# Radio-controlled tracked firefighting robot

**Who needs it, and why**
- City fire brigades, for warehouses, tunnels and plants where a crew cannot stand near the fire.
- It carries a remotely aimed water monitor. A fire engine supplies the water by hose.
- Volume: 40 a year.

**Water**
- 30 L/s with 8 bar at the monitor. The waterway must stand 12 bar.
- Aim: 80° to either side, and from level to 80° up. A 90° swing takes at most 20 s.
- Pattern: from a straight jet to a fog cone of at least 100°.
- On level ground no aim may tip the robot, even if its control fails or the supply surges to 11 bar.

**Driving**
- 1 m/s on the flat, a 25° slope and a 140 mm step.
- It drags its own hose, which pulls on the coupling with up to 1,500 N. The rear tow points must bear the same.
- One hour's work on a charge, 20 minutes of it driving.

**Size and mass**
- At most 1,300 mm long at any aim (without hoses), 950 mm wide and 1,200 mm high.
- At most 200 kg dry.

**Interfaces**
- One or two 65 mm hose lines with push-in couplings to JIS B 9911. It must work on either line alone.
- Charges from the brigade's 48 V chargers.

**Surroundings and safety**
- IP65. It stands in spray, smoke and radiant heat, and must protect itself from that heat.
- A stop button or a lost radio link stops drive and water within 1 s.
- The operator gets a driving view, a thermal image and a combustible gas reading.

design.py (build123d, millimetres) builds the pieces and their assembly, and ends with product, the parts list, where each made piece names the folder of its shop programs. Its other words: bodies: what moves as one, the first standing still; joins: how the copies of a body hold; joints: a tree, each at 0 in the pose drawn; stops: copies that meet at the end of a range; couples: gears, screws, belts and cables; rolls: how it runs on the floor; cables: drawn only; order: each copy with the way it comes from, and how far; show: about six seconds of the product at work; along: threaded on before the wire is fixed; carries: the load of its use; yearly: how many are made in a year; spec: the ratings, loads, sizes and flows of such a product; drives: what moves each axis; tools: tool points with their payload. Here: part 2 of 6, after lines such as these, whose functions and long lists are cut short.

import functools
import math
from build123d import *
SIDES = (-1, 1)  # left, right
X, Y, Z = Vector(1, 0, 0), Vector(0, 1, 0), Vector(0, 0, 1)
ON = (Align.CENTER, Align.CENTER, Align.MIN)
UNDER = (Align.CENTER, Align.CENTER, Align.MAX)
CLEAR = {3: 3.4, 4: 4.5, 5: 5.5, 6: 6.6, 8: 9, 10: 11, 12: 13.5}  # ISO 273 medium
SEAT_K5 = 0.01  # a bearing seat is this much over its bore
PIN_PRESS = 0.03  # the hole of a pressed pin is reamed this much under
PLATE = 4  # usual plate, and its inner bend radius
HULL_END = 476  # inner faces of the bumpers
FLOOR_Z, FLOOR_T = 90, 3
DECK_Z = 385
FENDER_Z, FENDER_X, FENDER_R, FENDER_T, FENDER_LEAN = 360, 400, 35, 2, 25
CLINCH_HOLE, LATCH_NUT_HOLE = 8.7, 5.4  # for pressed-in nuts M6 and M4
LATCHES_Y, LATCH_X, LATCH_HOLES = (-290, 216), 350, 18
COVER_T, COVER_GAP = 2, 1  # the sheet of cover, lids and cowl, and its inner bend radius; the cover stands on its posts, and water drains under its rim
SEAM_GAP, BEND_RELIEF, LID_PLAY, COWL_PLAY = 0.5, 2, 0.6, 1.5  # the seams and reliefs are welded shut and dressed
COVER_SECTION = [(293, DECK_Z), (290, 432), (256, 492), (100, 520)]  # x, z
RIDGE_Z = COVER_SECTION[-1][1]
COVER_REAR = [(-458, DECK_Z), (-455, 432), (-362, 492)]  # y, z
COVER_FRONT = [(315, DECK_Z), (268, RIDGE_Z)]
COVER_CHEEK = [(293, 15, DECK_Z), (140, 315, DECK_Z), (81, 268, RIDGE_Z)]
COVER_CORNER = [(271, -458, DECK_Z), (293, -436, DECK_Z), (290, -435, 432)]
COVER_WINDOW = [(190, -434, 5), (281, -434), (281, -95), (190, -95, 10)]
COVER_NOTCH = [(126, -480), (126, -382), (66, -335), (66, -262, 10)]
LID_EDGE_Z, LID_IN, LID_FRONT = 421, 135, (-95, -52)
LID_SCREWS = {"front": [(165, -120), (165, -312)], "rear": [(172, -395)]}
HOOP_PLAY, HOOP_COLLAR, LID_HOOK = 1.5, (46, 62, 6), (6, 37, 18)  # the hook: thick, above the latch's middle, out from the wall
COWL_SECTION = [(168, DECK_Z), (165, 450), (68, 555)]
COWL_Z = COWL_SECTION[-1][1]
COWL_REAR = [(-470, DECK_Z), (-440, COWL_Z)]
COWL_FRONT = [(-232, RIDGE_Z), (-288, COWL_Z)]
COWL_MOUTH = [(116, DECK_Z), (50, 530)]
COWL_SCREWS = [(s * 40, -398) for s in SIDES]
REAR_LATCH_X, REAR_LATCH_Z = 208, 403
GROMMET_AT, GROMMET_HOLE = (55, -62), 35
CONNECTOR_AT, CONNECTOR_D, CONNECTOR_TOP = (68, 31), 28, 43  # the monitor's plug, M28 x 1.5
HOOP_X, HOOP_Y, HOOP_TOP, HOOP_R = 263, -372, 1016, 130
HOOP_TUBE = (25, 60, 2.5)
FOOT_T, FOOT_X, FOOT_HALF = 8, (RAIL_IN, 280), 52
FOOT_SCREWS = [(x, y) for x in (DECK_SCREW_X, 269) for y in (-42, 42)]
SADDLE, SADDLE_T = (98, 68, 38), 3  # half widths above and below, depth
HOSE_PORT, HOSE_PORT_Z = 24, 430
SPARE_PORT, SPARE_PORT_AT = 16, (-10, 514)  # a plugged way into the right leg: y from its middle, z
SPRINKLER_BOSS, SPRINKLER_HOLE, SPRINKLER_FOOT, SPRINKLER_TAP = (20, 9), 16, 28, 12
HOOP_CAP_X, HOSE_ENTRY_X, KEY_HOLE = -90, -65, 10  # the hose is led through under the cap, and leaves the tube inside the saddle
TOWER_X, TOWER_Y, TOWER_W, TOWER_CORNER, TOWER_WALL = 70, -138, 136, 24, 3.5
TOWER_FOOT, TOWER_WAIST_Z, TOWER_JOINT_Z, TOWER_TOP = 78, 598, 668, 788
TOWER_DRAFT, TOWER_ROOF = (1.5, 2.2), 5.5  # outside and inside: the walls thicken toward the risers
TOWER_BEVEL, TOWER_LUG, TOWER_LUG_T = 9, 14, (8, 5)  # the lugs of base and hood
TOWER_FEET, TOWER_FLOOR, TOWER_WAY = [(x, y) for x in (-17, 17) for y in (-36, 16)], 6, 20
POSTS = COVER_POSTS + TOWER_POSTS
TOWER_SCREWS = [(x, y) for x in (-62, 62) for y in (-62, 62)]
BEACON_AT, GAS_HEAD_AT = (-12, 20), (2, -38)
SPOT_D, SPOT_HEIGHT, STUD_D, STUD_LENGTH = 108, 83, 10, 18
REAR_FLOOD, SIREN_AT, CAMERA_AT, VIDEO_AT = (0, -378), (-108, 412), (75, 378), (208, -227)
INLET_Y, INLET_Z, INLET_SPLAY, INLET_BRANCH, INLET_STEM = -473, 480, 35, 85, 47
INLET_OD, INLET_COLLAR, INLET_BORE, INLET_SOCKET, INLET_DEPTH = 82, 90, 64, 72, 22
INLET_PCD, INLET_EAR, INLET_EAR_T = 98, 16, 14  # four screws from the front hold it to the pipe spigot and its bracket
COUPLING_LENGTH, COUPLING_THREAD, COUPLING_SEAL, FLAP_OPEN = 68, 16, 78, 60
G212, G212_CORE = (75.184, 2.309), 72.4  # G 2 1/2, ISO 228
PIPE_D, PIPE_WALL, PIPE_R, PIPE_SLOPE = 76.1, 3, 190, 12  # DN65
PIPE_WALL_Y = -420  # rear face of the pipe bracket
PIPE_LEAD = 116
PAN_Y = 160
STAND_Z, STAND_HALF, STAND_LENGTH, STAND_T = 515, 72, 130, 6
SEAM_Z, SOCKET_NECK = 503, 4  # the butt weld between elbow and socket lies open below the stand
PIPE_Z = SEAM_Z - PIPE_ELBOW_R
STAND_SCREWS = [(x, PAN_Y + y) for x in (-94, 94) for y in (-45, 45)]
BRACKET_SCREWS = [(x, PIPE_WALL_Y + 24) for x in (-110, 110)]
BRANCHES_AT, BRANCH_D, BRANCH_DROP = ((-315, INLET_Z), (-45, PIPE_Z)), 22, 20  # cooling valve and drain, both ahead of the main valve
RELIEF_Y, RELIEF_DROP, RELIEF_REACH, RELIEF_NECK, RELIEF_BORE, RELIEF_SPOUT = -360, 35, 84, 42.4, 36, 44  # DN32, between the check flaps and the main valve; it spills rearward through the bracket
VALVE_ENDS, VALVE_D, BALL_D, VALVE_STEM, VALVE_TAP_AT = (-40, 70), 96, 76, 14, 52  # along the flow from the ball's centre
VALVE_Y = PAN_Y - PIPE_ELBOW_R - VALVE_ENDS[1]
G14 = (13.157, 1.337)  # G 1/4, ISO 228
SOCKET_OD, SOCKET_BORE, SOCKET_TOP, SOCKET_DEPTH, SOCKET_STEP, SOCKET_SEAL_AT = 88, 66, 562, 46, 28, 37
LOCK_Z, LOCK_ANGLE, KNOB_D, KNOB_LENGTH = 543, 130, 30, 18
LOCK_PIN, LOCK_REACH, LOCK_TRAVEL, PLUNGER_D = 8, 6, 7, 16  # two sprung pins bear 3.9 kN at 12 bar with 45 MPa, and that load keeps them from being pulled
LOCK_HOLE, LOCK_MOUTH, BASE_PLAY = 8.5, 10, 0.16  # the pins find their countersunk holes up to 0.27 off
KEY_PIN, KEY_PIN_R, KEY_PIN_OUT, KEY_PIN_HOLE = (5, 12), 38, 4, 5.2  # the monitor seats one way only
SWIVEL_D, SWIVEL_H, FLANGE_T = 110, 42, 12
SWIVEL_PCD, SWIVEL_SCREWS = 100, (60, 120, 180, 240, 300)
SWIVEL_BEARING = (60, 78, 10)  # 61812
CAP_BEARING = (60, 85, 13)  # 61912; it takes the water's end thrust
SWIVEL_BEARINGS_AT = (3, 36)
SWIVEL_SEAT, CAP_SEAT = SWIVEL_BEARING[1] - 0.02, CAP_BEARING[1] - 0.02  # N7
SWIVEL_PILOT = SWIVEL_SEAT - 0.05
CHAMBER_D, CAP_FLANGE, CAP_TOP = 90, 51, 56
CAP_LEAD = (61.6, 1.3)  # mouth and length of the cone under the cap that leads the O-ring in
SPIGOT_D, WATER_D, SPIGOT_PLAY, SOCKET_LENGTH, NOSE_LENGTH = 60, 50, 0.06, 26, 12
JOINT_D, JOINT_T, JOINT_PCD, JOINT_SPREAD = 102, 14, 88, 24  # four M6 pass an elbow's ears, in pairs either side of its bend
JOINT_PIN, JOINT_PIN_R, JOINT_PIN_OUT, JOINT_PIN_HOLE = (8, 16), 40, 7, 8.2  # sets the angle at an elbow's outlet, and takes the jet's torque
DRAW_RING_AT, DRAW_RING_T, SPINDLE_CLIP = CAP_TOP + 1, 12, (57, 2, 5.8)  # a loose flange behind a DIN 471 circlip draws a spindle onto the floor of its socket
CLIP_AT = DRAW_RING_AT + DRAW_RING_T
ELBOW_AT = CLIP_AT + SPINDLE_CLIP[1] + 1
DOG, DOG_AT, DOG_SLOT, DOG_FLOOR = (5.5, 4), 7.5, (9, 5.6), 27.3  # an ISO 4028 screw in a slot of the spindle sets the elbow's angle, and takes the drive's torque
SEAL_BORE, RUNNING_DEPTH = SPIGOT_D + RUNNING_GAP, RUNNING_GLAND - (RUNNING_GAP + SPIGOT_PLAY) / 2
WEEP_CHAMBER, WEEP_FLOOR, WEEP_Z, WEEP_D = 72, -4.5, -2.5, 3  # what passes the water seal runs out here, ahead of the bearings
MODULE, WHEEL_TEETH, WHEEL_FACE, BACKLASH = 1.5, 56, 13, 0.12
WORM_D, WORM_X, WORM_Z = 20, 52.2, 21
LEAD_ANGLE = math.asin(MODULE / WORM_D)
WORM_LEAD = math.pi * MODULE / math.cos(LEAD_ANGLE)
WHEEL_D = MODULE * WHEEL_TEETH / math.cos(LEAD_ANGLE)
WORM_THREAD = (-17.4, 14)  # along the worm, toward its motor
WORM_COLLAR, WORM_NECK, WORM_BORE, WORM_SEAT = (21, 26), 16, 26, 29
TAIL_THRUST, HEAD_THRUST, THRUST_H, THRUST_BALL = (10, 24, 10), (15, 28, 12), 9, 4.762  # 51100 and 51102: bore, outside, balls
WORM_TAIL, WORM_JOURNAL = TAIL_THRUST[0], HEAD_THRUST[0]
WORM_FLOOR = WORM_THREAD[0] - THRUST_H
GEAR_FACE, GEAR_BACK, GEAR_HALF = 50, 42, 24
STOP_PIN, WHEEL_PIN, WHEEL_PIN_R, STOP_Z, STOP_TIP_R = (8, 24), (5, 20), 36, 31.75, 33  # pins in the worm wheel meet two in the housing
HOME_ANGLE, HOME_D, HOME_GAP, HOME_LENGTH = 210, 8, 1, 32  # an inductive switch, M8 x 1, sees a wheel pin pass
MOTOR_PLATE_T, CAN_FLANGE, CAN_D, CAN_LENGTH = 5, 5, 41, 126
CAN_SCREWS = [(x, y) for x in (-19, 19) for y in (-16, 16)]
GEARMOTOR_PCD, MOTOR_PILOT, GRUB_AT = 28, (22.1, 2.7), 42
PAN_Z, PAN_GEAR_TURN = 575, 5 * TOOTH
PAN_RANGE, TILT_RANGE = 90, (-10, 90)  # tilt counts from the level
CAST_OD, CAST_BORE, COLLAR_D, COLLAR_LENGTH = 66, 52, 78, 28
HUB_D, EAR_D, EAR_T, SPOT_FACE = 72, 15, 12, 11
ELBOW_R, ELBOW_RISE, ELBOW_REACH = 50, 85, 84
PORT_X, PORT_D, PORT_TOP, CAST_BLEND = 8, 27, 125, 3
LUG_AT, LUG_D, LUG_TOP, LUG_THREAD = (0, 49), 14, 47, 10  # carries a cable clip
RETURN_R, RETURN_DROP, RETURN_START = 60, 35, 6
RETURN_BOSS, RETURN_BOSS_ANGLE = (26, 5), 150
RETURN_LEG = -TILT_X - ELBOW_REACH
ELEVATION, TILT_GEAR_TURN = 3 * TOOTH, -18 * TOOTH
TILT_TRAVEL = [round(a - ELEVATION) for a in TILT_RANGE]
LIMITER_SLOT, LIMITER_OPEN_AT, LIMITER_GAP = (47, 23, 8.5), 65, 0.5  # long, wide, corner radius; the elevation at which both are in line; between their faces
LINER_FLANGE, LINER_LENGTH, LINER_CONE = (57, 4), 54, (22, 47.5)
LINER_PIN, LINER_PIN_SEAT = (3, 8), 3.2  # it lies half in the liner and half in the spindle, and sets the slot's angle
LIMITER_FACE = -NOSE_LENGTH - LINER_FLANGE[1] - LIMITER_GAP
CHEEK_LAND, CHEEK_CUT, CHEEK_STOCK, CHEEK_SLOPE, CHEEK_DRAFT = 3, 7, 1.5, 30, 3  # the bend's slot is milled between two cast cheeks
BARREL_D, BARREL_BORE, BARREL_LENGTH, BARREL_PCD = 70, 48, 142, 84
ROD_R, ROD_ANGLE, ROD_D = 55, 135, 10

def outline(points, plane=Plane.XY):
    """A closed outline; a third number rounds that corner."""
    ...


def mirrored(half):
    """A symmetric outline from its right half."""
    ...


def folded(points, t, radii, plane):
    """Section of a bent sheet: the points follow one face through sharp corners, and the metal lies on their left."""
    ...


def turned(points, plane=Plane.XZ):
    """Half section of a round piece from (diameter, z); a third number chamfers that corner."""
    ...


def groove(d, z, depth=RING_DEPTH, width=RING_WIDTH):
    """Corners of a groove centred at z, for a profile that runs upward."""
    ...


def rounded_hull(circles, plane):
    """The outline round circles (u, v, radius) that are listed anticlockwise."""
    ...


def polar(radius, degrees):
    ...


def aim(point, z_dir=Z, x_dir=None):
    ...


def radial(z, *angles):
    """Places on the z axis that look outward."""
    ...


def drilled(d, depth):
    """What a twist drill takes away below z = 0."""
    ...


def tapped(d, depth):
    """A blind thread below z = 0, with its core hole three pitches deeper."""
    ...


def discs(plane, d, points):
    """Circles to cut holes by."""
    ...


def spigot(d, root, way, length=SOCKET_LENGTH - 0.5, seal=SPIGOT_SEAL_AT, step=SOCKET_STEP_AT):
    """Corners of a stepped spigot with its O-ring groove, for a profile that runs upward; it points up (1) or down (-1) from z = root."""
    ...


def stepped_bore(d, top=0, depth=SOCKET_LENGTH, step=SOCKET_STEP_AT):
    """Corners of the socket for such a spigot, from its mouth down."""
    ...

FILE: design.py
# ---------------------------------------------------------------- covers, hoop and tower
def along_y(a, b):
    return [(a[0], 0, a[1]), (b[0], 0, b[1]), (a[0], 1, a[1])]


def along_x(a, b):
    return [(0, *a), (0, *b), (1, *a)]


def facets(heart, **corners):
    """The planes of a body's right half, each through three points; they look away from `heart`."""
    planes = {}
    for name, points in corners.items():
        a, b, c = map(Vector, points)
        normal = (b - a).cross(c - a)
        planes[name] = Plane(origin=a, z_dir=normal * normal.dot(a - Vector(heart)))
    return planes


def crown(section):
    """Three points on each strip of a section that runs along y, and on its level top."""
    return [along_y(*pair) for pair in zip(section, [*section[1:], (0, section[-1][1])])]


COVER_FACETS = facets((0, 0, DECK_Z), **dict(zip(("wall", "shoulder", "roof", "top"), crown(COVER_SECTION))), back=along_x(*COVER_REAR[:2]), slope=along_x(*COVER_REAR[1:]),
                      front=along_x(*COVER_FRONT), cheek=COVER_CHEEK, corner=COVER_CORNER)
COWL_FACETS = facets((0, HOOP_Y, DECK_Z), **dict(zip(("wall", "shoulder", "top"), crown(COWL_SECTION))), back=along_x(*COWL_REAR), front=along_x(*COWL_FRONT))
COVER_BENDS = [("top", "roof"), ("top", "front"), ("roof", "cheek"), ("roof", "shoulder"), ("roof", "slope"), ("shoulder", "wall"), ("slope", "back"), ("back", "corner")]
COWL_BENDS = [("top", "shoulder"), ("top", "back"), ("top", "front"), ("shoulder", "wall")]
LID_BENDS = {"front": [("roof", "shoulder"), ("shoulder", "wall")], "rear": [("slope", "roof"), ("slope", "shoulder"), ("slope", "back"), ("slope", "corner"), ("shoulder", "wall")]}


def half_space(z):
    """The room right of the middle and above z."""
    with BuildPart() as room:
        with Locations((0, 0, z)):
            Box(FENDER_X, 3 * HULL_END, COWL_Z, align=(Align.MIN, Align.CENTER, Align.MIN))
    return room.part


def faceted(planes, grow):
    with BuildPart() as body:
        add(half_space(FLOOR_Z))
        for plane in planes.values():
            split(bisect_by=plane.offset(grow), keep=Keep.BOTTOM)
    return body.part


def panel_edge(face, other, radius, gap=0):
    """The plane, square to `face`, at which it runs into a bend of this outer radius toward `other`."""
    toward = other.z_dir - face.z_dir * face.z_dir.dot(other.z_dir)
    crease = (other.origin - face.origin).dot(other.z_dir) / toward.length
    short = radius * math.tan(math.radians(face.z_dir.get_angle(other.z_dir) / 2)) + gap
    return Plane(origin=face.origin + toward.normalized() * (crease - short), z_dir=toward)


def folded_shell(planes, bends, room):
    """One sheet under these planes, as far as `room` goes. The panels hang together by `bends`, and meet in open corner seams elsewhere."""
    t, outer, panels = COVER_T, 2 * COVER_T, {}
    for name in dict.fromkeys(name for bend in bends for name in bend):
        face = planes[name]
        with BuildPart() as panel:
            extrude(section(room, face.offset(-t / 2), mode=Mode.PRIVATE), t / 2, both=True)
            for other in (other for other in planes if other != name):
                bent = (name, other) in bends or (other, name) in bends
                split(bisect_by=panel_edge(face, planes[other], outer) if bent else panel_edge(face, planes[other], t, SEAM_GAP / 2), keep=Keep.BOTTOM)
        panels[name] = panel.part.solids().sort_by(SortBy.VOLUME)[-1]
    with BuildPart() as shell:
        add(list(panels.values()))
        for first, second in bends:
            a, b = planes[first], planes[second]
            edge = panel_edge(a, b, outer)
            root = Plane(origin=edge.origin - a.z_dir * outer, x_dir=a.z_dir, z_dir=edge.z_dir)  # its y axis is the bend's
            spans = [sorted(root.to_local_coords(Vector(v)).Y for v in panels[name].vertices() if abs(end.to_local_coords(Vector(v)).Z) < 1e-4)
                     for name, end in ((first, edge), (second, panel_edge(b, a, outer)))]
            ends = max(span[0] for span in spans), min(span[-1] for span in spans)
            low, high = (y - s * BEND_RELIEF * (root.from_local_coords((0, y)).X > 1e-4) for s, y in zip(SIDES, ends))
            revolve(outline([(t, low), (outer, low), (outer, high), (t, high)], root), Axis(root.origin, -root.y_dir), a.z_dir.get_angle(b.z_dir))
    return shell.part


def on_cover(x, y, lift=0):
    """The place on the cover's roof or rear slope above (x, y), with z along its normal."""
    (x0, z0), (x1, z1) = COVER_SECTION[2:]
    (y0, h0), (y1, h1) = COVER_REAR[1:]
    roof, rear = (z1 - z0) / (x0 - x1), (h1 - h0) / (y1 - y0)
    z, normal = min((z1 - roof * (abs(x) - x1), (math.copysign(roof, x), 0, 1)), (h0 + rear * (y - y0), (0, -rear, 1)))
    return aim((x, y, z), normal, X if normal[1] else Y) * Pos(0, 0, lift)


def on_cover_rear(x, z):
    (y0, z0), (y1, z1) = COVER_REAR[:2]
    return aim((x, y0 + (z - z0) * (y1 - y0) / (z1 - z0), z), (0, z0 - z1, y1 - y0), (0, y0 - y1, z0 - z1))


COVER_HOLES = [(SOCKET_OD + 6, [(0, PAN_Y)]), (GROMMET_HOLE, [GROMMET_AT]), (CONNECTOR_D + 0.5, [CONNECTOR_AT]), (TOWER_WAY, [(TOWER_X, TOWER_Y)]), (CLEAR[6], POSTS)]
LID_SEATS = [on_cover(s * x, y) for s in SIDES for points in LID_SCREWS.values() for x, y in points]
REAR_LATCHES = [on_cover_rear(s * REAR_LATCH_X, REAR_LATCH_Z) for s in SIDES]
REAR_LATCH_SEATS = [place * Pos(s * LATCH_HOLES / 2, 0, 0) for place in REAR_LATCHES for s in SIDES]


def make_cover():
    with BuildPart() as room:
        add(half_space(DECK_Z + COVER_GAP))
        for opening in (COVER_WINDOW, mirrored(COVER_NOTCH)):
            extrude(outline(opening), COWL_Z, mode=Mode.SUBTRACT)
    with BuildPart() as cover:
        add(folded_shell(COVER_FACETS, COVER_BENDS, room.part))
        mirror(about=Plane.YZ)
        for d, points in COVER_HOLES:
            extrude(discs(Plane.XY.offset(RIDGE_Z), d, points), -COVER_T, mode=Mode.SUBTRACT)
        with Locations(*LID_SEATS, *REAR_LATCH_SEATS):
            Cylinder(LATCH_NUT_HOLE / 2, 3 * COVER_T, mode=Mode.SUBTRACT)
    return cover.part


def make_cover_post():
    length = RIDGE_Z - COVER_T - DECK_Z
    with BuildPart() as post:
        revolve(turned([(0, 0), (18, 0, 0.5), (18, length, 0.5), (0, length)]), Axis.Z)
        with Locations(aim((0, 0, length)), aim((0, 0, 0), -Z)):
            add(tapped(6, 15), mode=Mode.SUBTRACT)
    return post.part


def lid(end, side):
    """It lies on one facet of the cover, and its skirts hang clear of the others."""
    seat, (wide, deep, _), reach = LID_BENDS[end][0][0], HOOP_TUBE, FENDER_X
    seam = HOOP_Y + deep / 2 + HOOP_PLAY
    plans = {"front": [(LID_IN, seam), (reach, seam), (reach, LID_FRONT[1]), (250, LID_FRONT[1]), (LID_IN, LID_FRONT[0], 15)],
             "rear": [(LID_IN, -HULL_END), (reach, -HULL_END), (reach, seam - 1), (LID_IN, seam - 1)]}
    with BuildPart() as room:
        extrude(outline(plans[end], Plane.XY.offset(LID_EDGE_Z)), COWL_Z - LID_EDGE_Z)
        if end == "rear":
            with Locations((HOOP_X, HOOP_Y, DECK_Z)):
                Box(wide + 2 * HOOP_PLAY, deep + 2 * HOOP_PLAY, COWL_Z, align=ON, mode=Mode.SUBTRACT)
            add(faceted(COWL_FACETS, COWL_PLAY), mode=Mode.SUBTRACT)
    planes = {name: plane.offset(COVER_T + LID_PLAY * (name != seat)) for name, plane in COVER_FACETS.items()}
    with BuildPart() as shell:
        add(folded_shell(planes, LID_BENDS[end], room.part))
        with Locations(*[on_cover(x, y) for x, y in LID_SCREWS[end]]):
            Cylinder(CLEAR[5] / 2, 3 * COVER_T, mode=Mode.SUBTRACT)
        if end == "front" and side > 0:
            with Locations(on_cover(*VIDEO_AT)):
                Cylinder(STUD_D / 2 + 0.25, 3 * COVER_T, mode=Mode.SUBTRACT)
        if side < 0:
            mirror(about=Plane.YZ, mode=Mode.REPLACE)
    return shell.part


def make_left_front_lid():
    return lid("front", -1)


def make_right_front_lid():
    return lid("front", 1)


def make_left_rear_lid():
    return lid("rear", -1)


def make_right_rear_lid():
    return lid("rear", 1)


def make_hoop_collar():
    """Lies on a rear lid, round the hoop's leg; y runs up the slope from the leg's rear face."""
    (wide, long, t), slot = HOOP_COLLAR, HOOP_TUBE[0] / 2 + HOOP_PLAY
    with BuildPart() as collar:
        extrude(outline(mirrored([(wide / 2, -16, 6), (wide / 2, long - 16, 4), (slot, long - 16), (slot, -2, 2)])), t)
    return collar.part


def make_lid_hook():
    """Stands on a rear lid and takes the latch's bail; it is drawn where the latch is, with x downward and z out from the wall."""
    t, above, out = LID_HOOK
    with BuildPart() as hook:
        extrude(outline([(6 - above, -20), (6 - above, out, 3), (-3 - above, out, 1), (-3 - above, out - 4), (-above, out - 5), (-above, 5), (-6 - above, -4, 3), (-6 - above, -20)], Plane.XZ), t / 2, both=True)
        split(bisect_by=Plane(REAR_LATCHES[0].inverse() * COVER_FACETS["slope"].offset(COVER_T).location))
    return hook.part


def make_inlet_cowl():
    with BuildPart() as room:
        add(half_space(DECK_Z + COVER_GAP))
        add(faceted(COVER_FACETS, COWL_PLAY), mode=Mode.SUBTRACT)
        extrude(outline(mirrored([COWL_MOUTH[0], (*COWL_MOUTH[1], 20)]), Plane.XZ.offset(-PIPE_WALL_Y)), 60, mode=Mode.SUBTRACT)
    with BuildPart() as cowl:
        add(folded_shell(COWL_FACETS, COWL_BENDS, room.part))
        mirror(about=Plane.YZ)
        for d, points in ((CLEAR[4], COWL_SCREWS), (STUD_D + 0.5, [REAR_FLOOD])):
            extrude(discs(Plane.XY.offset(COWL_Z), d, points), -COVER_T, mode=Mode.SUBTRACT)
    return cowl.part


HOOP_LEG = HOOP_TOP - HOOP_TUBE[0] / 2 - HOOP_R - DECK_Z - FOOT_T


def make_hoop():
    w, h, wall = HOOP_TUBE
    with BuildPart() as hoop:
        with BuildLine(Plane.XZ):
            FilletPolyline((-HOOP_X, 0), (-HOOP_X, HOOP_LEG + HOOP_R), (HOOP_X, HOOP_LEG + HOOP_R), (HOOP_X, 0), radius=HOOP_R)
        with BuildSketch():
            with Locations((-HOOP_X, 0)):
                RectangleRounded(w, h, wall + 1)
                RectangleRounded(w - 2 * wall, h - 2 * wall, 1, mode=Mode.SUBTRACT)
        sweep()
        crown = Plane.XY.offset(HOOP_LEG + HOOP_R)
        extrude(discs(crown, SPRINKLER_HOLE, [(0, 0)]), w, both=True, mode=Mode.SUBTRACT)
        extrude(discs(crown, HOSE_PORT, [(HOOP_CAP_X, 0)]), w, mode=Mode.SUBTRACT)
        extrude(discs(crown, HOSE_PORT, [(HOSE_ENTRY_X, 0)]), -w, mode=Mode.SUBTRACT)
        extrude(discs(Plane.YZ.offset(-HOOP_X), HOSE_PORT, [(0, HOSE_PORT_Z - DECK_Z - FOOT_T)]), w, mode=Mode.SUBTRACT)
        extrude(discs(Plane.YZ.offset(HOOP_X), SPARE_PORT, [(SPARE_PORT_AT[0], SPARE_PORT_AT[1] - DECK_Z - FOOT_T)]), -w, mode=Mode.SUBTRACT)
    return hoop.part


def make_sprinkler_boss():
    """Leads the water through the hoop, from the elbow below to the sprinkler; M10 x 1 at both ends."""
    (d, height), pilot, foot, tap = SPRINKLER_BOSS, SPRINKLER_HOLE - 0.2, -SPRINKLER_FOOT, SPRINKLER_TAP
    with BuildPart() as boss:
        revolve(turned([(STUD_D, foot), (pilot, foot, 0.5), (pilot, 0), (d, 0), (d, height, 0.5), (STUD_D, height), (STUD_D, height - tap), (9, height - tap), (9, foot + tap), (STUD_D, foot + tap)]), Axis.Z)
    return boss.part


def make_hoop_foot():
    with BuildPart() as foot:
        with BuildSketch():
            with Locations((sum(FOOT_X) / 2, 0)):
                RectangleRounded(FOOT_X[1] - FOOT_X[0], 2 * FOOT_HALF, 10)
            with Locations(*FOOT_SCREWS):
                Circle(CLEAR[6] / 2, mode=Mode.SUBTRACT)
        extrude(amount=FOOT_T)
    return foot.part


def make_hoop_saddle():
    above, below, depth = SADDLE
    half, t = HOOP_TUBE[1] / 2 - HOOP_TUBE[2] - 1, SADDLE_T
    with BuildPart() as saddle:
        extrude(folded([(-half, 0), (-half, -depth), (half, -depth), (half, 0)], t, t, Plane.YZ), above, both=True)
        extrude(outline(mirrored([(below, -depth), (below, 2 * t + 1 - depth), (above - 8, -20, 24), (above, 0)]), Plane.XZ), half, both=True, mode=Mode.INTERSECT)
        extrude(discs(Plane.XY.offset(-depth), KEY_HOLE, [(0, 0)]), t, mode=Mode.SUBTRACT)  # the key reaches the hose elbow by this, and the saddle drains
    return saddle.part


def octagon(z, inset, neck=0):
    """A section of the tower, `inset` inside its widest; `neck` takes its front and sides further in, over a straight back."""
    half, back = TOWER_W / 2 - inset - neck, inset - TOWER_W / 2
    corner = TOWER_CORNER - 0.6 * inset - neck / 2.5
    return outline(mirrored([(half - corner, back, 6), (half, back + corner, 6), (half, half - corner, 6), (half - corner, half, 6)]), Plane.XY.offset(z))

def tower_loft(stations, wall=0):
    """A drafted body from the tower's joint at z = 0, through (z, further inset, neck)."""
    with BuildPart() as body:
        loft([octagon(z, wall + abs(z) * math.tan(math.radians(TOWER_DRAFT[wall > 0])) + inset, neck) for z, inset, neck in stations], ruled=True)
    return body.part


def tower_lugs(t):
    with BuildPart() as lugs:
        with BuildSketch():
            with PolarLocations(math.hypot(*TOWER_SCREWS[0]) - TOWER_LUG / 2, len(TOWER_SCREWS), 45):
                SlotCenterToCenter(TOWER_LUG, TOWER_LUG)
        extrude(amount=t, taper=3)
    return lugs.part


TOWER_NECK, TOWER_DEPTH, HOOD_HEIGHT = (TOWER_W - TOWER_FOOT) / 2 - 3, TOWER_JOINT_Z - RIDGE_Z, TOWER_TOP - TOWER_JOINT_Z


def tower_base_body(wall=0):
    knee, cove = wall / 4, wall / 2
    foot = [(TOWER_FLOOR + cove - TOWER_DEPTH, 0, TOWER_NECK), (TOWER_FLOOR - TOWER_DEPTH, cove, TOWER_NECK)] if wall else [(-TOWER_DEPTH, 0, TOWER_NECK)]
    return tower_loft([(0, 0, 0), (knee - 12, 0, 0), (TOWER_WAIST_Z - TOWER_JOINT_Z + knee, 0, TOWER_NECK), *foot], wall)


def tower_hood_body(wall=0):
    top, bevel = HOOD_HEIGHT - TOWER_ROOF * (wall > 0), TOWER_BEVEL - 0.8 * wall
    return tower_loft([(0, 0, 0), (top - bevel, 0, 0), (top, bevel, 0)], wall)


def make_tower_base():
    with BuildPart() as base:
        add([tower_base_body(), tower_lugs(-TOWER_LUG_T[0])])
        add(tower_base_body(TOWER_WALL), mode=Mode.SUBTRACT)
        for d, points in ((CLEAR[6], TOWER_FEET), (TOWER_WAY, [(0, 0)])):
            extrude(discs(Plane.XY.offset(-TOWER_DEPTH), d, points), TOWER_FLOOR, mode=Mode.SUBTRACT)
        extrude(discs(Plane.XY, 4, TOWER_SCREWS), -TOWER_LUG_T[0], mode=Mode.SUBTRACT)
    return base.part


def make_tower_grommet():
    bore, grip = TOWER_WAY - 6, COVER_T + TOWER_FLOOR
    return round_part([(bore, -3), (TOWER_WAY, -3), (TOWER_WAY + 3, 0), (TOWER_WAY, 0), (TOWER_WAY, grip), (TOWER_WAY + 5, grip), (TOWER_WAY + 5, grip + 2, 1), (bore, grip + 2)])


def make_tower_hood():
    with BuildPart() as hood:
        add([tower_hood_body(), tower_lugs(TOWER_LUG_T[1])])
        add(tower_hood_body(TOWER_WALL), mode=Mode.SUBTRACT)
        extrude(discs(Plane.XY, CLEAR[4], TOWER_SCREWS), TOWER_LUG_T[1], mode=Mode.SUBTRACT)
        extrude(discs(Plane.XY.offset(HOOD_HEIGHT), STUD_D + 0.5, [BEACON_AT, GAS_HEAD_AT]), -TOWER_ROOF, mode=Mode.SUBTRACT)
    return hood.part


# ---------------------------------------------------------------- fixed waterway
PIPE_START = PIPE_WALL_Y + 10
PIPE_FALL = (INLET_Z - PIPE_Z - 2 * PIPE_R * (1 - math.cos(math.radians(PIPE_SLOPE)))) / math.sin(math.radians(PIPE_SLOPE))
PIPE_TAIL = VALVE_Y + VALVE_ENDS[0] - PIPE_START - PIPE_LEAD - 2 * PIPE_R * math.sin(math.radians(PIPE_SLOPE)) - PIPE_FALL * math.cos(math.radians(PIPE_SLOPE))
BRANCH_WAY = Vector(-math.cos(math.radians(BRANCH_DROP)), 0, -math.sin(math.radians(BRANCH_DROP)))
BRANCHES = [aim(Vector(0, y, z) + BRANCH_WAY * (PIPE_D / 2 - PIPE_WALL - 2), BRANCH_WAY, -Y) for y, z in BRANCHES_AT]
BRANCH_LENGTH = 20
RELIEF_PORT = aim((0, RELIEF_Y, INLET_Z), X.rotate(Axis.Y, RELIEF_DROP), Y)
RELIEF = RELIEF_PORT * aim((0, 0, RELIEF_REACH), X, -Z)  # z runs forward, x to the pipe
INLET_SCREWS = [polar(INLET_PCD / 2, a) for a in range(0, 360, 90)]


def make_feed_pipe():
    with BuildPart() as pipe:
        with BuildLine(Plane.YZ):
            lead = Line((PIPE_START, INLET_Z), (PIPE_START + PIPE_LEAD, INLET_Z))
            down = JernArc(lead @ 1, lead % 1, PIPE_R, -PIPE_SLOPE)
            fall = Line(down @ 1, down @ 1 + (down % 1) * PIPE_FALL)
            level = JernArc(fall @ 1, fall % 1, PIPE_R, PIPE_SLOPE)
            Line(level @ 1, level @ 1 + (level % 1) * PIPE_TAIL)
        with BuildSketch(Plane(origin=(0, PIPE_START, INLET_Z), z_dir=Y)):
            Circle(PIPE_D / 2)
            Circle(PIPE_D / 2 - PIPE_WALL, mode=Mode.SUBTRACT)
        sweep()
        with Locations(*BRANCHES):
            Cylinder(BRANCH_D / 2, 20, mode=Mode.SUBTRACT)
        with Locations(RELIEF_PORT):
            Cylinder(RELIEF_BORE / 2, PIPE_D, align=ON, mode=Mode.SUBTRACT)
    return pipe.part


def make_branch_boss():
    with BuildPart() as boss:
        revolve(turned([(G14[0], 0), (BRANCH_D - 0.1, 0, 0.5), (BRANCH_D - 0.1, BRANCH_LENGTH, 0.5), (G14[0], BRANCH_LENGTH)]), Axis.Z)
    return boss.part


INLET_FACE_Y = INLET_Y + INLET_STEM


def make_pipe_spigot():
    """Welded to the feed pipe and through its bracket; z runs rearward from the face that the inlet stops on."""
    d, rim, back, pipe = INLET_SOCKET - SPIGOT_PLAY, INLET_PCD + INLET_EAR, INLET_FACE_Y - PIPE_WALL_Y, INLET_FACE_Y - PIPE_START
    with BuildPart() as end:
        revolve(turned([(PIPE_D - 2 * PIPE_WALL, pipe), (PIPE_D, pipe), (PIPE_D, back), (rim, back), (rim, 0, 0.5), (d, 0), *spigot(d, 0, 1),
                        (INLET_BORE - 4, SOCKET_LENGTH - 0.5), (INLET_BORE - 4, pipe + 8)]), Axis.Z)
        extrude(discs(Plane.XY, CLEAR[6], INLET_SCREWS), back, mode=Mode.SUBTRACT)
    return end.part


def make_pipe_bracket():
    top, y = COWL_Z - COVER_T, PIPE_WALL_Y
    with BuildPart() as bracket:
        extrude(folded([(y + 30, top), (y, top), (y, DECK_Z), (y + 38, DECK_Z)], PLATE, PLATE + 1, Plane.YZ), 122, both=True)
        extrude(outline(mirrored([(122, DECK_Z), (122, DECK_Z + 60), (56, top - 22), (56, top)]), Plane.XZ), 500, mode=Mode.INTERSECT)
        for d, points in ((PIPE_D + 0.4, [(0, INLET_Z)]), (RELIEF_SPOUT + 2, [(RELIEF.position.X, RELIEF.position.Z)]), (CLEAR[6], [(x, INLET_Z + z) for x, z in INLET_SCREWS])):
            extrude(discs(Plane.XZ.offset(-y), d, points), -PLATE, mode=Mode.SUBTRACT)
        extrude(discs(Plane.XY.offset(DECK_Z), CLEAR[6], BRACKET_SCREWS), PLATE, mode=Mode.SUBTRACT)
        extrude(discs(Plane.XY.offset(top), 4, COWL_SCREWS), -PLATE, mode=Mode.SUBTRACT)
    return bracket.part


def make_monitor_stand():
    with BuildPart() as stand:
        foot = [(STAND_HALF + 38, DECK_Z + STAND_T), (STAND_HALF, DECK_Z + STAND_T), (STAND_HALF, STAND_Z)]
        extrude(folded(mirrored(foot), STAND_T, 2 * STAND_T, Plane.XZ), STAND_LENGTH / 2, both=True)
        extrude(discs(Plane.XY.offset(STAND_Z), SOCKET_OD + 0.4, [(0, 0)]), -STAND_T, mode=Mode.SUBTRACT)
        extrude(discs(Plane.XY.offset(DECK_Z), CLEAR[8], [(x, y - PAN_Y) for x, y in STAND_SCREWS]), STAND_T, mode=Mode.SUBTRACT)
    return stand.part


def socket_blank(stock=0):
    """Its face and bores are finished after welding."""
    height = SOCKET_TOP - SEAM_Z
    floor = height - SOCKET_DEPTH
    with BuildPart() as blank:
        revolve(turned([(PIPE_D - 2 * PIPE_WALL, 0), (PIPE_D, 0), (PIPE_D, SOCKET_NECK), (SOCKET_OD, SOCKET_NECK, 1), (SOCKET_OD, height + stock, 2 + stock),
                        *stepped_bore(SOCKET_BORE - 2 * stock, height + stock, SOCKET_DEPTH + stock, SOCKET_STEP), (CAST_BORE, floor), (CAST_BORE, floor - 3)]), Axis.Z)
    return blank.part


def make_base_socket():
    with BuildPart() as socket:
        add(socket_blank())
        extrude(discs(Plane.YZ, PLUNGER_D, [(0, LOCK_Z - SEAM_Z)]), SOCKET_OD, both=True, mode=Mode.SUBTRACT)
        with Locations((0, KEY_PIN_R, SOCKET_TOP - SEAM_Z)):
            add(drilled(KEY_PIN[0] - PIN_PRESS, KEY_PIN[1] - KEY_PIN_OUT + 1), mode=Mode.SUBTRACT)
    return socket.part


LOCK_TIP, KNOB_AT, KNOB_THREAD = SOCKET_BORE / 2 - LOCK_REACH, SOCKET_OD / 2 + 6.5, 10


def make_lock_knob():
    """Knurled knob that pulls a lock pin."""
    with BuildPart() as knob:
        revolve(turned([(0, 0), (KNOB_D, 0, 1.5), (KNOB_D, KNOB_LENGTH, 3), (0, KNOB_LENGTH)]), Axis.Z)
        with Locations(aim((0, 0, 0), -Z)):
            add(tapped(6, KNOB_THREAD), mode=Mode.SUBTRACT)
    return knob.part


INLET_PORTS = [(Vector(0, 1, 0), INLET_STEM), *((Vector(*polar(1, -90 + s * INLET_SPLAY)), INLET_BRANCH) for s in SIDES)]
INLET_FACES = [aim(way * reach, way, Z.cross(way)) for way, reach in INLET_PORTS]


def inlet_ears():
    return rounded_hull([(x, y, INLET_EAR / 2) for x, y in INLET_SCREWS], Plane.XY)


def cast_flange(plan, t, hub):
    """A flange below z = 0, with a drafted back that blends into its hub."""
    with BuildPart() as flange:
        revolve(outline([(0, 0), (60, 0), (60, -t), (hub / 2, -t - 1.5, 2.2), (hub / 2, -t - 5), (0, -t - 5)], Plane.XZ), Axis.Z)
        extrude(plan, 2 * t, both=True, mode=Mode.INTERSECT)
    return flange.part


def crotches(body):
    """The curves along which the round limbs of a casting run into each other."""
    return [edge for edge in body.edges() if edge.geom_type not in (GeomType.CIRCLE, GeomType.LINE)]


def inlet_casting():
    """Outside of the two-way inlet."""
    with BuildPart() as body:
        Sphere(INLET_COLLAR / 2 - 1, rotation=(90, 0, 0))
        for way, reach in INLET_PORTS:
            with BuildPart(mode=Mode.PRIVATE) as port:
                collar = reach - INLET_DEPTH
                revolve(turned([(0, 0), (INLET_OD, 0), (INLET_OD, collar - 7), (INLET_COLLAR, collar), (INLET_COLLAR, reach), (0, reach)]), Axis.Z)
            add(port.part.moved(aim((0, 0, 0), way, -Z)))
        fillet(crotches(body), CAST_BLEND)
        add(cast_flange(inlet_ears(), INLET_EAR_T - 1, INLET_COLLAR).moved(INLET_FACES[0]))
    return body.part


def inlet_core():
    with BuildPart() as core:
        Sphere(INLET_BORE / 2 + 3, rotation=(90, 0, 0))
        for way, reach in INLET_PORTS:
            with BuildPart(mode=Mode.PRIVATE) as port:
                revolve(turned([(0, 0), (INLET_BORE, 0), (INLET_BORE, reach + 1), (0, reach + 1)]), Axis.Z)
            add(port.part.moved(aim((0, 0, 0), way, -Z)))
    return core.part


def socket_bore(d, depth):
    """A plain socket below z = 0, with its lead-in."""
    with BuildPart() as bore:
        revolve(turned([(0, 0), (d + 2, 0), (d, -1), (d, -depth), (0, -depth)]), Axis.Z)
    return bore.part


def sealed_socket(d):
    with BuildPart() as bore:
        revolve(turned([(0, 0), *stepped_bore(d), (0, -SOCKET_LENGTH)]), Axis.Z)
    return bore.part


def make_inlet():
    with BuildPart() as inlet:
        add(inlet_casting())
        add(inlet_core(), mode=Mode.SUBTRACT)
        with Locations(INLET_FACES[0]):
            add(sealed_socket(INLET_SOCKET), mode=Mode.SUBTRACT)
        with Locations(*INLET_FACES[1:]):
            Cylinder(G212[0] / 2, COUPLING_THREAD + 2, align=UNDER, mode=Mode.SUBTRACT)
            Cylinder(G212_CORE / 2, INLET_DEPTH, align=UNDER, mode=Mode.SUBTRACT)
        extrude(discs(Plane(INLET_FACES[0]), 6, INLET_SCREWS), -INLET_EAR_T - 3, mode=Mode.SUBTRACT)
    return inlet.part


# ---------------------------------------------------------------- monitor
WORM_AT = aim((WORM_X, 0, WORM_Z), -Y, X)  # in a swivel; z points to the motor


def swivel_holes(turn=0):
    return [polar(SWIVEL_PCD / 2, a + turn) for a in SWIVEL_SCREWS]


LOCK_SEAT_TURN, LOCK_SEAT_R = LOCK_ANGLE - PAN_GEAR_TURN, LOCK_TIP - 0.3
LOCK_SEATS = radial(LOCK_Z - PAN_Z, LOCK_SEAT_TURN, LOCK_SEAT_TURN + 180)
KEY_SEAT, BASE_WEEP = polar(KEY_PIN_R, LOCK_SEAT_TURN + 90), radial(WEEP_Z, 150)[0]


def make_monitor_base():
    """z = 0 is the face that the pan swivel stands on."""
    neck, root, length, pilot = SOCKET_BORE - BASE_PLAY, SOCKET_TOP - PAN_Z, SOCKET_DEPTH - 0.5, SWIVEL_BEARINGS_AT[0]
    with BuildPart() as base:
        revolve(turned([(WATER_D, root - length, 0.5), *spigot(neck, root, -1, length, SOCKET_SEAL_AT, SOCKET_STEP), (neck, root), (SWIVEL_D, root, 1.5), (SWIVEL_D, 0, 0.5),
                        (SWIVEL_PILOT, 0), (SWIVEL_PILOT, pilot, 0.5), (WEEP_CHAMBER, pilot), (WEEP_CHAMBER, WEEP_FLOOR), (SEAL_BORE, WEEP_FLOOR, 1), (SEAL_BORE, -NOSE_LENGTH - 1),
                        (WATER_D, -NOSE_LENGTH - 1)]), Axis.Z)
        extrude(discs(Plane.XY, 5, swivel_holes()), SOCKET_TOP - PAN_Z, mode=Mode.SUBTRACT)
        with Locations(*[seat * Pos(0, 0, SOCKET_BORE / 2) for seat in LOCK_SEATS]):
            CounterSinkHole(LOCK_HOLE / 2, LOCK_MOUTH / 2, SOCKET_BORE / 2 - LOCK_SEAT_R, 90)
        with Locations(aim((*KEY_SEAT, root), -Z)):
            add(drilled(KEY_PIN_HOLE, KEY_PIN_OUT + 0.5), mode=Mode.SUBTRACT)
        with Locations(BASE_WEEP):
            Cylinder(WEEP_D / 2, SWIVEL_D, align=ON, mode=Mode.SUBTRACT)
    return base.part


def swivel_plan():
    with BuildSketch() as plan:
        Circle(SWIVEL_D / 2)
        add(outline([(0, -GEAR_FACE), (WORM_X + GEAR_HALF, -GEAR_FACE, 3), (WORM_X + GEAR_HALF, GEAR_BACK, 10), (0, GEAR_BACK)]))
        fillet(plan.vertices().filter_by(lambda v: 10 < v.X < WORM_X), 11)
    return plan.sketch


STOP_LEAD = math.degrees(math.asin((STOP_PIN[0] + WHEEL_PIN[0]) / 2 / WHEEL_PIN_R))
STOP_ANGLES = [180 + s * (PAN_RANGE + STOP_LEAD) for s in SIDES]  # the wheel's pins stay on the side away from the worm
STOP_SEATS, HOME_SEAT = radial(STOP_Z, *STOP_ANGLES), radial(STOP_Z, HOME_ANGLE)[0]


def make_swivel_housing():
    seat = SWIVEL_BEARINGS_AT[0] + SWIVEL_BEARING[2]
    with BuildPart() as housing:
        extrude(swivel_plan(), SWIVEL_H)
        revolve(turned([(0, 0), (SWIVEL_SEAT + 1, 0), (SWIVEL_SEAT, 0.5), (SWIVEL_SEAT, seat), (CHAMBER_D, seat), (CHAMBER_D, SWIVEL_H - 0.5), (CHAMBER_D + 1, SWIVEL_H), (0, SWIVEL_H)]),
                Axis.Z, mode=Mode.SUBTRACT)
        extrude(discs(Plane.XY, CLEAR[5], swivel_holes()), SWIVEL_H, mode=Mode.SUBTRACT)
        with Locations(WORM_AT * Pos(0, 0, GEAR_FACE)):
            Cylinder(WORM_SEAT / 2, GEAR_FACE - WORM_COLLAR[1] + 1, align=UNDER, mode=Mode.SUBTRACT)
            Cylinder(WORM_BORE / 2, GEAR_FACE - WORM_FLOOR, align=UNDER, mode=Mode.SUBTRACT)
            Cylinder(8, GEAR_FACE - WORM_FLOOR + 10.4, align=UNDER, mode=Mode.SUBTRACT)
            Cylinder(7.85, GEAR_FACE - WORM_FLOOR + 11, align=UNDER, mode=Mode.SUBTRACT)
            with Locations(*CAN_SCREWS):
                add(tapped(4, 11), mode=Mode.SUBTRACT)
        extrude(discs(Plane.YZ.offset(WORM_X), 6, [(-GRUB_AT, WORM_Z)]), GEAR_HALF, mode=Mode.SUBTRACT)  # grease nipple
        for d, seats in ((STOP_PIN[0] - PIN_PRESS, STOP_SEATS), (HOME_D, [HOME_SEAT])):
            with Locations(*seats):
                Cylinder(d / 2, SWIVEL_D, align=ON, mode=Mode.SUBTRACT)
    return housing.part


def make_swivel_cap():
    foot, lip = SWIVEL_BEARINGS_AT[1], SWIVEL_BEARINGS_AT[1] + CAP_BEARING[2] + 0.05
    with BuildPart() as cap:
        revolve(turned([(CAP_SEAT, foot, 0.5), (CHAMBER_D - 0.05, foot, 0.5), (CHAMBER_D - 0.05, SWIVEL_H), (SWIVEL_D, SWIVEL_H, 0.5), (SWIVEL_D, CAP_FLANGE, 1), (88, CAP_FLANGE), (88, CAP_TOP, 3),
                        (SEAL_BORE, CAP_TOP, 0.5), (SEAL_BORE, lip + 1 + CAP_LEAD[1]), (CAP_LEAD[0], lip + 1), (78, lip + 1), (78, lip), (CAP_SEAT, lip)]), Axis.Z)
        extrude(discs(Plane.XY, CLEAR[5], swivel_holes()), CAP_TOP, mode=Mode.SUBTRACT)
    return cap.part


SPINDLE_TOP = ELBOW_AT + SOCKET_LENGTH
SPINDLE_SEALS = (-8, CAP_TOP - 3)
DOG_SEAT = aim((0, 0, DOG_AT), -X, Z)  # in an elbow
WHEEL_FROM = WORM_Z - WHEEL_FACE / 2
WHEEL_PINS = [polar(WHEEL_PIN_R, a) for a in (  # the first is fitted for pan, the others for tilt
    PAN_GEAR_TURN, *(180 + s * PAN_RANGE - end + TILT_GEAR_TURN - ELEVATION for s, end in zip(SIDES, TILT_TRAVEL)))]
LINER_SEAT, LINER_PIN_AT = Pos(0, 0, -NOSE_LENGTH) * Rot(0, 0, -RETURN_DROP - LIMITER_OPEN_AT), (0, WATER_D / 2)  # in a spindle, and in its liner; only the tilt spindle has one
LINER_PIN_DEPTH = LINER_PIN[1] - LINER_FLANGE[1] + 1


def spindle_blank():
    d, seat, tip = SPIGOT_D - SPIGOT_PLAY, SWIVEL_BEARING[0] + SEAT_K5, WHEEL_D + 2 * MODULE
    (lower, upper), (clip_d, clip_t, _) = SWIVEL_BEARINGS_AT, SPINDLE_CLIP
    slit = clip_t + 0.15
    with BuildPart() as blank:
        revolve(turned([(WATER_D, -NOSE_LENGTH, 0.5), (d, -NOSE_LENGTH, 1), *groove(d, SPINDLE_SEALS[0], RUNNING_DEPTH), (d, lower), (seat, lower), (seat, lower + SWIVEL_BEARING[2]), (65, lower + SWIVEL_BEARING[2]),
                        (65, WHEEL_FROM), (tip, WHEEL_FROM), (tip, WHEEL_FROM + WHEEL_FACE), (65, WHEEL_FROM + WHEEL_FACE), (65, upper), (seat, upper), (seat, upper + CAP_BEARING[2]),
                        (d, upper + CAP_BEARING[2]), *groove(d, SPINDLE_SEALS[1], RUNNING_DEPTH), *groove(d, CLIP_AT + clip_t - slit / 2, (d - clip_d) / 2, slit),
                        *spigot(d, ELBOW_AT, 1, SOCKET_LENGTH), (WATER_D, SPINDLE_TOP, 0.5)]), Axis.Z)
    return blank.part


def wheel_gaps():
    """One of the spaces between the worm wheel's involute teeth, on +x at mid face."""
    pressure = math.atan(math.tan(math.radians(20)) / math.cos(LEAD_ANGLE))
    pitch, involute = WHEEL_D / 2, lambda a: math.tan(a) - a
    half = lambda r: math.degrees(math.pi / 2 / WHEEL_TEETH + BACKLASH / WHEEL_D - involute(pressure) + involute(math.acos(pitch * math.cos(pressure) / r)))
    radii = (pitch - 1.25 * MODULE, pitch, pitch + MODULE + 0.2)
    twist = math.degrees((WHEEL_FACE + 1) / 2 * math.tan(LEAD_ANGLE) / pitch)
    with BuildPart() as gap:
        for s in SIDES:
            with BuildSketch(Plane.XY.offset(WORM_Z + s * (WHEEL_FACE + 1) / 2)):
                with BuildLine():
                    flanks = [ThreePointArc(*[polar(r, s * twist + k * half(r)) for r in radii]) for k in SIDES]
                    for end in (0, 1):
                        Line(flanks[0] @ end, flanks[1] @ end)
                make_face()
        loft(ruled=True)
    return gap.part


def dog_slot():
    with BuildSketch(Plane(Pos(0, 0, ELBOW_AT) * DOG_SEAT).offset(DOG_FLOOR)) as slot:
        SlotOverall(*DOG_SLOT)
    return slot.sketch


def joint_holes(turn=90):
    """The screws of an elbow's flange; its pin lies between the first two."""
    return [polar(JOINT_PCD / 2, turn + half + s * JOINT_SPREAD) for half in (0, 180) for s in SIDES]


def make_draw_ring():
    bore = SPIGOT_D + 0.2
    with BuildPart() as flange:
        revolve(turned([(bore, 0, 0.5), (JOINT_D, 0, 2), (JOINT_D, DRAW_RING_T, 1), (bore, DRAW_RING_T)]), Axis.Z)
        extrude(discs(Plane.XY, 6, joint_holes()), DRAW_RING_T, mode=Mode.SUBTRACT)
    return flange.part


def make_spindle():
    """Carries the water through a swivel; the worm wheel is cut on it."""
    with BuildPart() as spindle:
        add(spindle_blank())
        with PolarLocations(0, WHEEL_TEETH):
            add(wheel_gaps(), mode=Mode.SUBTRACT)
        extrude(dog_slot(), DOG[1], mode=Mode.SUBTRACT)
        extrude(discs(Plane.XY.offset(WHEEL_FROM), WHEEL_PIN[0] - PIN_PRESS, WHEEL_PINS), WHEEL_FACE, mode=Mode.SUBTRACT)
        extrude(discs(Plane(LINER_SEAT), LINER_PIN_SEAT, [LINER_PIN_AT]), LINER_PIN_DEPTH, mode=Mode.SUBTRACT)
    return spindle.part


def limiter_slot(plane=Plane.XY):
    length, width, corner = LIMITER_SLOT
    with BuildSketch(plane) as slot:
        Circle(length / 2)
        Rectangle(2 * length, width, mode=Mode.INTERSECT)
        fillet(slot.vertices().filter_by(lambda v: abs(v.Y) > width / 4), corner)
    return slot.sketch


def liner_blank():
    d, (flange, t), (throat, mouth) = WATER_D - SPIGOT_PLAY, LINER_FLANGE, LINER_CONE
    with BuildPart() as blank:
        revolve(turned([(throat, -t), (flange, -t, 0.5), (flange, 0), (d, 0), (d, LINER_LENGTH, 0.4), (mouth, LINER_LENGTH)]), Axis.Z)
    return blank.part


def make_limiter_liner():
    """Turns with the nozzle; the water presses its flange onto the spindle's nose, and its cone slows the flow again behind the slot."""
    face = Plane.XY.offset(-LINER_FLANGE[1])
    with BuildPart() as liner:
        add(liner_blank())
        extrude(limiter_slot(face), LINER_FLANGE[1] + LINER_LENGTH, mode=Mode.SUBTRACT)
        extrude(discs(face, LINER_PIN[0] - PIN_PRESS, [LINER_PIN_AT]), LINER_FLANGE[1] + LINER_PIN_DEPTH, mode=Mode.SUBTRACT)
    return liner.part


WORM_TIP, WORM_ROOT = WORM_D + 2 * MODULE, WORM_D - 2.5 * MODULE
WORM_ROOT_GAP, WORM_BEVEL = 1.1, (WORM_TIP - WORM_NECK) / 2  # the thread runs out in a bevel at each end
WORM_END = GEAR_FACE - 1
WORM_FITS = [(WORM_TAIL - 0.04, WORM_FLOOR - 9, WORM_THREAD[0]), (WORM_JOURNAL + SEAT_K5, WORM_COLLAR[1], WORM_COLLAR[1] + 3.5), (WORM_JOURNAL - 0.04, WORM_COLLAR[1] + 3.5, WORM_END)]  # ground


def worm_blank(stock=0):
    (tail, foot, _), (seat, _, step), (journal, _, _) = ((d + 2 * stock, start, end) for d, start, end in WORM_FITS)
    (rear, front), (collar_from, collar_to) = WORM_THREAD, WORM_COLLAR
    with BuildPart() as blank:
        revolve(turned([(0, foot), (tail, foot, 0.5 + stock), (tail, rear), (WORM_NECK, rear), (WORM_NECK, rear + 3), (WORM_TIP, rear + 3 + WORM_BEVEL), (WORM_TIP, front - WORM_BEVEL), (WORM_NECK, front),
                        (WORM_NECK, collar_from), (WORM_TIP, collar_from, 0.5), (WORM_TIP, collar_to, 0.5), (seat, collar_to), (seat, step), (journal, step), (journal, WORM_END, 0.5 + stock),
                        (0, WORM_END)]), Axis.Z)
        with Locations((0, 0, WORM_END)):
            add(drilled(8, 17), mode=Mode.SUBTRACT)
    return blank.part


def make_worm():
    flank = (WORM_TIP + 0.4 - WORM_ROOT) / 2 * math.tan(math.radians(20))
    with BuildPart() as turn:
        with BuildLine():
            Helix(WORM_LEAD, WORM_LEAD, WORM_D / 2)
        with BuildSketch(Plane.XZ):
            Polygon(*[(d / 2, s * (WORM_ROOT_GAP / 2 + more)) for d, s, more in ((WORM_ROOT, -1, 0), (WORM_TIP + 0.4, -1, flank), (WORM_TIP + 0.4, 1, flank), (WORM_ROOT, 1, 0))], align=None)
        sweep(is_frenet=True)
    with BuildPart() as worm:
        add(worm_blank())
        for k in range(-4, 4):
            add(turn.part.moved(Pos(0, 0, k * WORM_LEAD)), mode=Mode.SUBTRACT)
        extrude(discs(Plane.YZ, 4, [(0, GRUB_AT)]), WORM_JOURNAL, mode=Mode.SUBTRACT)
    return worm.part


def make_worm_bush():
    start, outside = WORM_COLLAR[1] + THRUST_H, WORM_SEAT + 0.05  # pressed in
    with BuildPart() as bush:
        revolve(turned([(WORM_JOURNAL, start, 0.5), (outside, start, 0.8), (outside, GEAR_FACE, 0.3), (WORM_JOURNAL, GEAR_FACE, 0.3)]), Axis.Z)
        extrude(discs(Plane.YZ, 5, [(0, GRUB_AT)]), WORM_BORE, mode=Mode.SUBTRACT)  # grease way, and the key's way to the set screw
    return bush.part


def motor_flange():
    with BuildSketch() as flange:
        RectangleRounded(2 * GEAR_HALF, SWIVEL_H, 4)
        with Locations(*CAN_SCREWS):
            Circle(CLEAR[4] / 2, mode=Mode.SUBTRACT)
    return flange.sketch


def make_motor_plate():
    with BuildPart() as plate:
        extrude(motor_flange(), MOTOR_PLATE_T)
        with Locations((0, 0, MOTOR_PLATE_T)):
            CounterBoreHole(6, MOTOR_PILOT[0] / 2, MOTOR_PILOT[1])
        with Locations(aim((0, 0, 0), -Z)):
            with PolarLocations(GEARMOTOR_PCD / 2, 4, 45):
                CounterSinkHole(CLEAR[3] / 2, 3.4, MOTOR_PLATE_T, 90)
    return plate.part


def can_blank():
    with BuildPart() as blank:
        revolve(turned([(37, 0, 0.5), (66, 0), (66, CAN_FLANGE), (CAN_D, CAN_FLANGE), (CAN_D, CAN_LENGTH, 2), (12, CAN_LENGTH), (12, CAN_LENGTH - 6), (37, CAN_LENGTH - 6)]), Axis.Z)
    return blank.part


def make_motor_can():
    with BuildPart() as can:
        add(can_blank())
        with BuildSketch():
            Circle(40)
            add(motor_flange(), mode=Mode.SUBTRACT)
        extrude(amount=CAN_FLANGE, mode=Mode.SUBTRACT)
    return can.part


def collar():
    """Cast hub round a socket whose face is z = 0."""
    with BuildPart() as boss:
        revolve(turned([(0, 0), (HUB_D, 0), (HUB_D, -COLLAR_LENGTH), (CAST_OD - 2, -COLLAR_LENGTH - 5), (0, -COLLAR_LENGTH - 5)]), Axis.Z)
    return boss.part


def elbow_ears():
    ears, hub = [(x, y, EAR_D / 2) for x, y in joint_holes()], (0, 0, COLLAR_D / 2)
    return rounded_hull([hub, *ears[:2], hub, *ears[2:]], Plane.XY)


def waterway(d, corners, radius):
    """A round bar along a path in the XZ plane."""
    with BuildPart() as bar:
        with BuildLine(Plane.XZ) as path:
            if len(corners) == 3:
                FilletPolyline(*corners, radius=radius)
            else:
                Line(*corners[:2])
                TangentArc(corners[1], corners[2], tangent=(0, -1))
                Line(*corners[2:])
        with BuildSketch(Plane.XY.offset(corners[0][1])):
            with Locations((corners[0][0], 0)):
                Circle(d / 2)
        sweep(path=path.line)
    return bar.part


ELBOW_PORTS = [aim((0, 0, 0), -Z, X), aim((ELBOW_REACH, 0, ELBOW_RISE), X, Z)]

ELBOW_LUG = aim((LUG_AT[0], LUG_TOP, LUG_AT[1]), Y, X)


def elbow_casting():
    with BuildPart() as body:
        add(waterway(CAST_OD, [(0, 10), (0, ELBOW_RISE), (ELBOW_REACH - 10, ELBOW_RISE)], ELBOW_R))
        with Locations(*ELBOW_PORTS):
            add(collar())
        with Locations((PORT_X, 0, 0)):  # boss for a vent or gauge
            with BuildPart(mode=Mode.PRIVATE) as boss:
                revolve(turned([(0, ELBOW_RISE - 15), (PORT_D + 5, ELBOW_RISE - 15), (PORT_D, PORT_TOP), (0, PORT_TOP)]), Axis.Z)
            add(boss.part)
        with BuildPart(mode=Mode.PRIVATE) as lug:
            revolve(turned([(0, 0), (LUG_D + 3, 0), (LUG_D, 24), (0, 24)]), Axis.Z)
        add(lug.part.moved(ELBOW_LUG * Pos(0, 0, -24)))
        fillet(crotches(body), CAST_BLEND)
        with Locations(*ELBOW_PORTS):
            add(cast_flange(elbow_ears(), EAR_T + 1, HUB_D))
    return body.part


def elbow_core():
    return waterway(CAST_BORE, [(0, -1), (0, ELBOW_RISE), (ELBOW_REACH + 1, ELBOW_RISE)], ELBOW_R)


def make_elbow():
    with BuildPart() as elbow:
        add(elbow_casting())
        add(elbow_core(), mode=Mode.SUBTRACT)
        with Locations(*ELBOW_PORTS):
            add(sealed_socket(SPIGOT_D), mode=Mode.SUBTRACT)
        with Locations(ELBOW_LUG):
            add(tapped(5, LUG_THREAD), mode=Mode.SUBTRACT)
        for port in map(Plane, ELBOW_PORTS):
            extrude(discs(port, CLEAR[6], joint_holes()), -EAR_T, mode=Mode.SUBTRACT)
            extrude(discs(port.offset(-EAR_T), SPOT_FACE, joint_holes()), -5, mode=Mode.SUBTRACT)
        with Locations(ELBOW_PORTS[1] * Pos(0, JOINT_PIN_R)):
            add(drilled(JOINT_PIN_HOLE, JOINT_PIN_OUT + 1), mode=Mode.SUBTRACT)
        with Locations(DOG_SEAT):
            Cylinder(4, COLLAR_D / 2 + 1, align=ON, mode=Mode.SUBTRACT)
        extrude(discs(Plane.XY.offset(PORT_TOP), G14[0], [(PORT_X, 0)]), ELBOW_RISE - PORT_TOP - 16, mode=Mode.SUBTRACT)
    return elbow.part


RETURN_PORT = aim((-2 * RETURN_R, 0, RETURN_LEG), Z, X)
RETURN_BOSS_AXIS = aim((-RETURN_R, 0, -RETURN_START), X.rotate(Axis.Y, RETURN_BOSS_ANGLE))


def return_path(over):
    return [(0, over), (0, -RETURN_START), (-2 * RETURN_R, -RETURN_START), (-2 * RETURN_R, RETURN_LEG + over)]


def return_casting():
    """The return bend; z = 0 is the flange that carries the tilt swivel."""
    with BuildPart() as body:
        add(waterway(CAST_OD, return_path(-2), RETURN_R))
        with Locations(RETURN_PORT):
            add(collar())
        revolve(turned([(0, 0), (SWIVEL_D, 0), (SWIVEL_D, 1 - FLANGE_T), (COLLAR_D + 4, -FLANGE_T - 1), (COLLAR_D - 4, -FLANGE_T - 6), (50, -FLANGE_T - 13), (0, -FLANGE_T - 13)]), Axis.Z)
        with BuildPart(mode=Mode.PRIVATE) as boss:
            (d, height), rim = RETURN_BOSS, RETURN_R + CAST_OD / 2
            revolve(turned([(0, rim - 12), (d + 4, rim - 12), (d, rim + height - 0.6), (0, rim + height)]), Axis.Z)
        add(boss.part.moved(RETURN_BOSS_AXIS))
        fillet(crotches(body), CAST_BLEND)
        add(cast_flange(discs(Plane.XY, JOINT_D, [(0, 0)]), JOINT_T - 1, HUB_D).moved(RETURN_PORT))
    return body.part


def return_core():
    """Flattened under the flange, where it leaves the limiter's cheeks."""
    half, top, land = LIMITER_SLOT[1] / 2 - CHEEK_STOCK, LIMITER_FACE + CAST_BLEND, LIMITER_FACE - CHEEK_LAND
    rise, ramp = ((CAST_OD / 2 - half) * math.tan(math.radians(angle)) for angle in (CHEEK_DRAFT, 90 - CHEEK_SLOPE))
    with BuildPart() as core:
        add(waterway(CAST_BORE, return_path(1), RETURN_R))
        for s in SIDES:
            cheek = [(s * half, top, CAST_BLEND), (s * half, land, CAST_BLEND), (s * CAST_OD / 2, land - ramp), (s * CAST_OD / 2, top + rise)]
            extrude(outline(cheek, Plane.YZ), RETURN_R, both=True, mode=Mode.SUBTRACT)
        fillet(crotches(core), CAST_BLEND)
    return core.part


RETURN_TURN = RETURN_DROP + TILT_GEAR_TURN
RETURN_PIN, BARREL_PIN = RETURN_PORT * Pos(*polar(JOINT_PIN_R, RETURN_DROP)), aim((0, -JOINT_PIN_R, 0), -Z)
JOINT_PIN_DEPTH = JOINT_PIN[1] - JOINT_PIN_OUT + 1
RETURN_WEEP = radial(WEEP_Z, RETURN_DROP - 90)[0]  # it looks straight down


def make_return_bend():
    pilot = SWIVEL_BEARINGS_AT[0]
    with BuildPart() as bend:
        add(return_casting())
        Cylinder(SWIVEL_PILOT / 2, pilot, align=ON)
        add(return_core(), mode=Mode.SUBTRACT)
        with Locations(RETURN_PORT):
            add(sealed_socket(SPIGOT_D), mode=Mode.SUBTRACT)
        extrude(discs(Plane(RETURN_PORT), 6, joint_holes(RETURN_DROP)), -JOINT_T - 1, mode=Mode.SUBTRACT)
        with Locations(RETURN_PIN):
            add(drilled(JOINT_PIN[0] - PIN_PRESS, JOINT_PIN_DEPTH), mode=Mode.SUBTRACT)
        with Locations((0, 0, WEEP_FLOOR)):
            add(socket_bore(SEAL_BORE, WEEP_FLOOR - LIMITER_FACE), mode=Mode.SUBTRACT)
            Cylinder(WEEP_CHAMBER / 2, pilot - WEEP_FLOOR, align=ON, mode=Mode.SUBTRACT)
        extrude(limiter_slot(Plane.XY.offset(LIMITER_FACE)), -CHEEK_CUT, mode=Mode.SUBTRACT)
        with Locations(RETURN_WEEP):
            Cylinder(WEEP_D / 2, SWIVEL_D, align=ON, mode=Mode.SUBTRACT)
        extrude(discs(Plane.XY, 5, swivel_holes(RETURN_TURN)), -FLANGE_T - 2, mode=Mode.SUBTRACT)
    return bend.part


def make_nipple():
    """Centres the return bend on the pan elbow, and seals in both."""
    d, end = SPIGOT_D - SPIGOT_PLAY, SOCKET_LENGTH - 0.5
    with BuildPart() as nipple:
        revolve(turned([(WATER_D, -end, 0.5), *spigot(d, 0, -1), *spigot(d, 0, 1), (WATER_D, end, 0.5)]), Axis.Z)
    return nipple.part


# ---------------------------------------------------------------- nozzle
ROD_AT = polar(ROD_R, ROD_ANGLE)
ACTUATOR_SCREWS = [tuple(Vector(ROD_AT) + Vector(polar(s * 9, ROD_ANGLE + 90)))[:2] for s in SIDES]
BARREL_SCREWS = [polar(BARREL_PCD / 2, a) for a in range(90, 360, 120)]
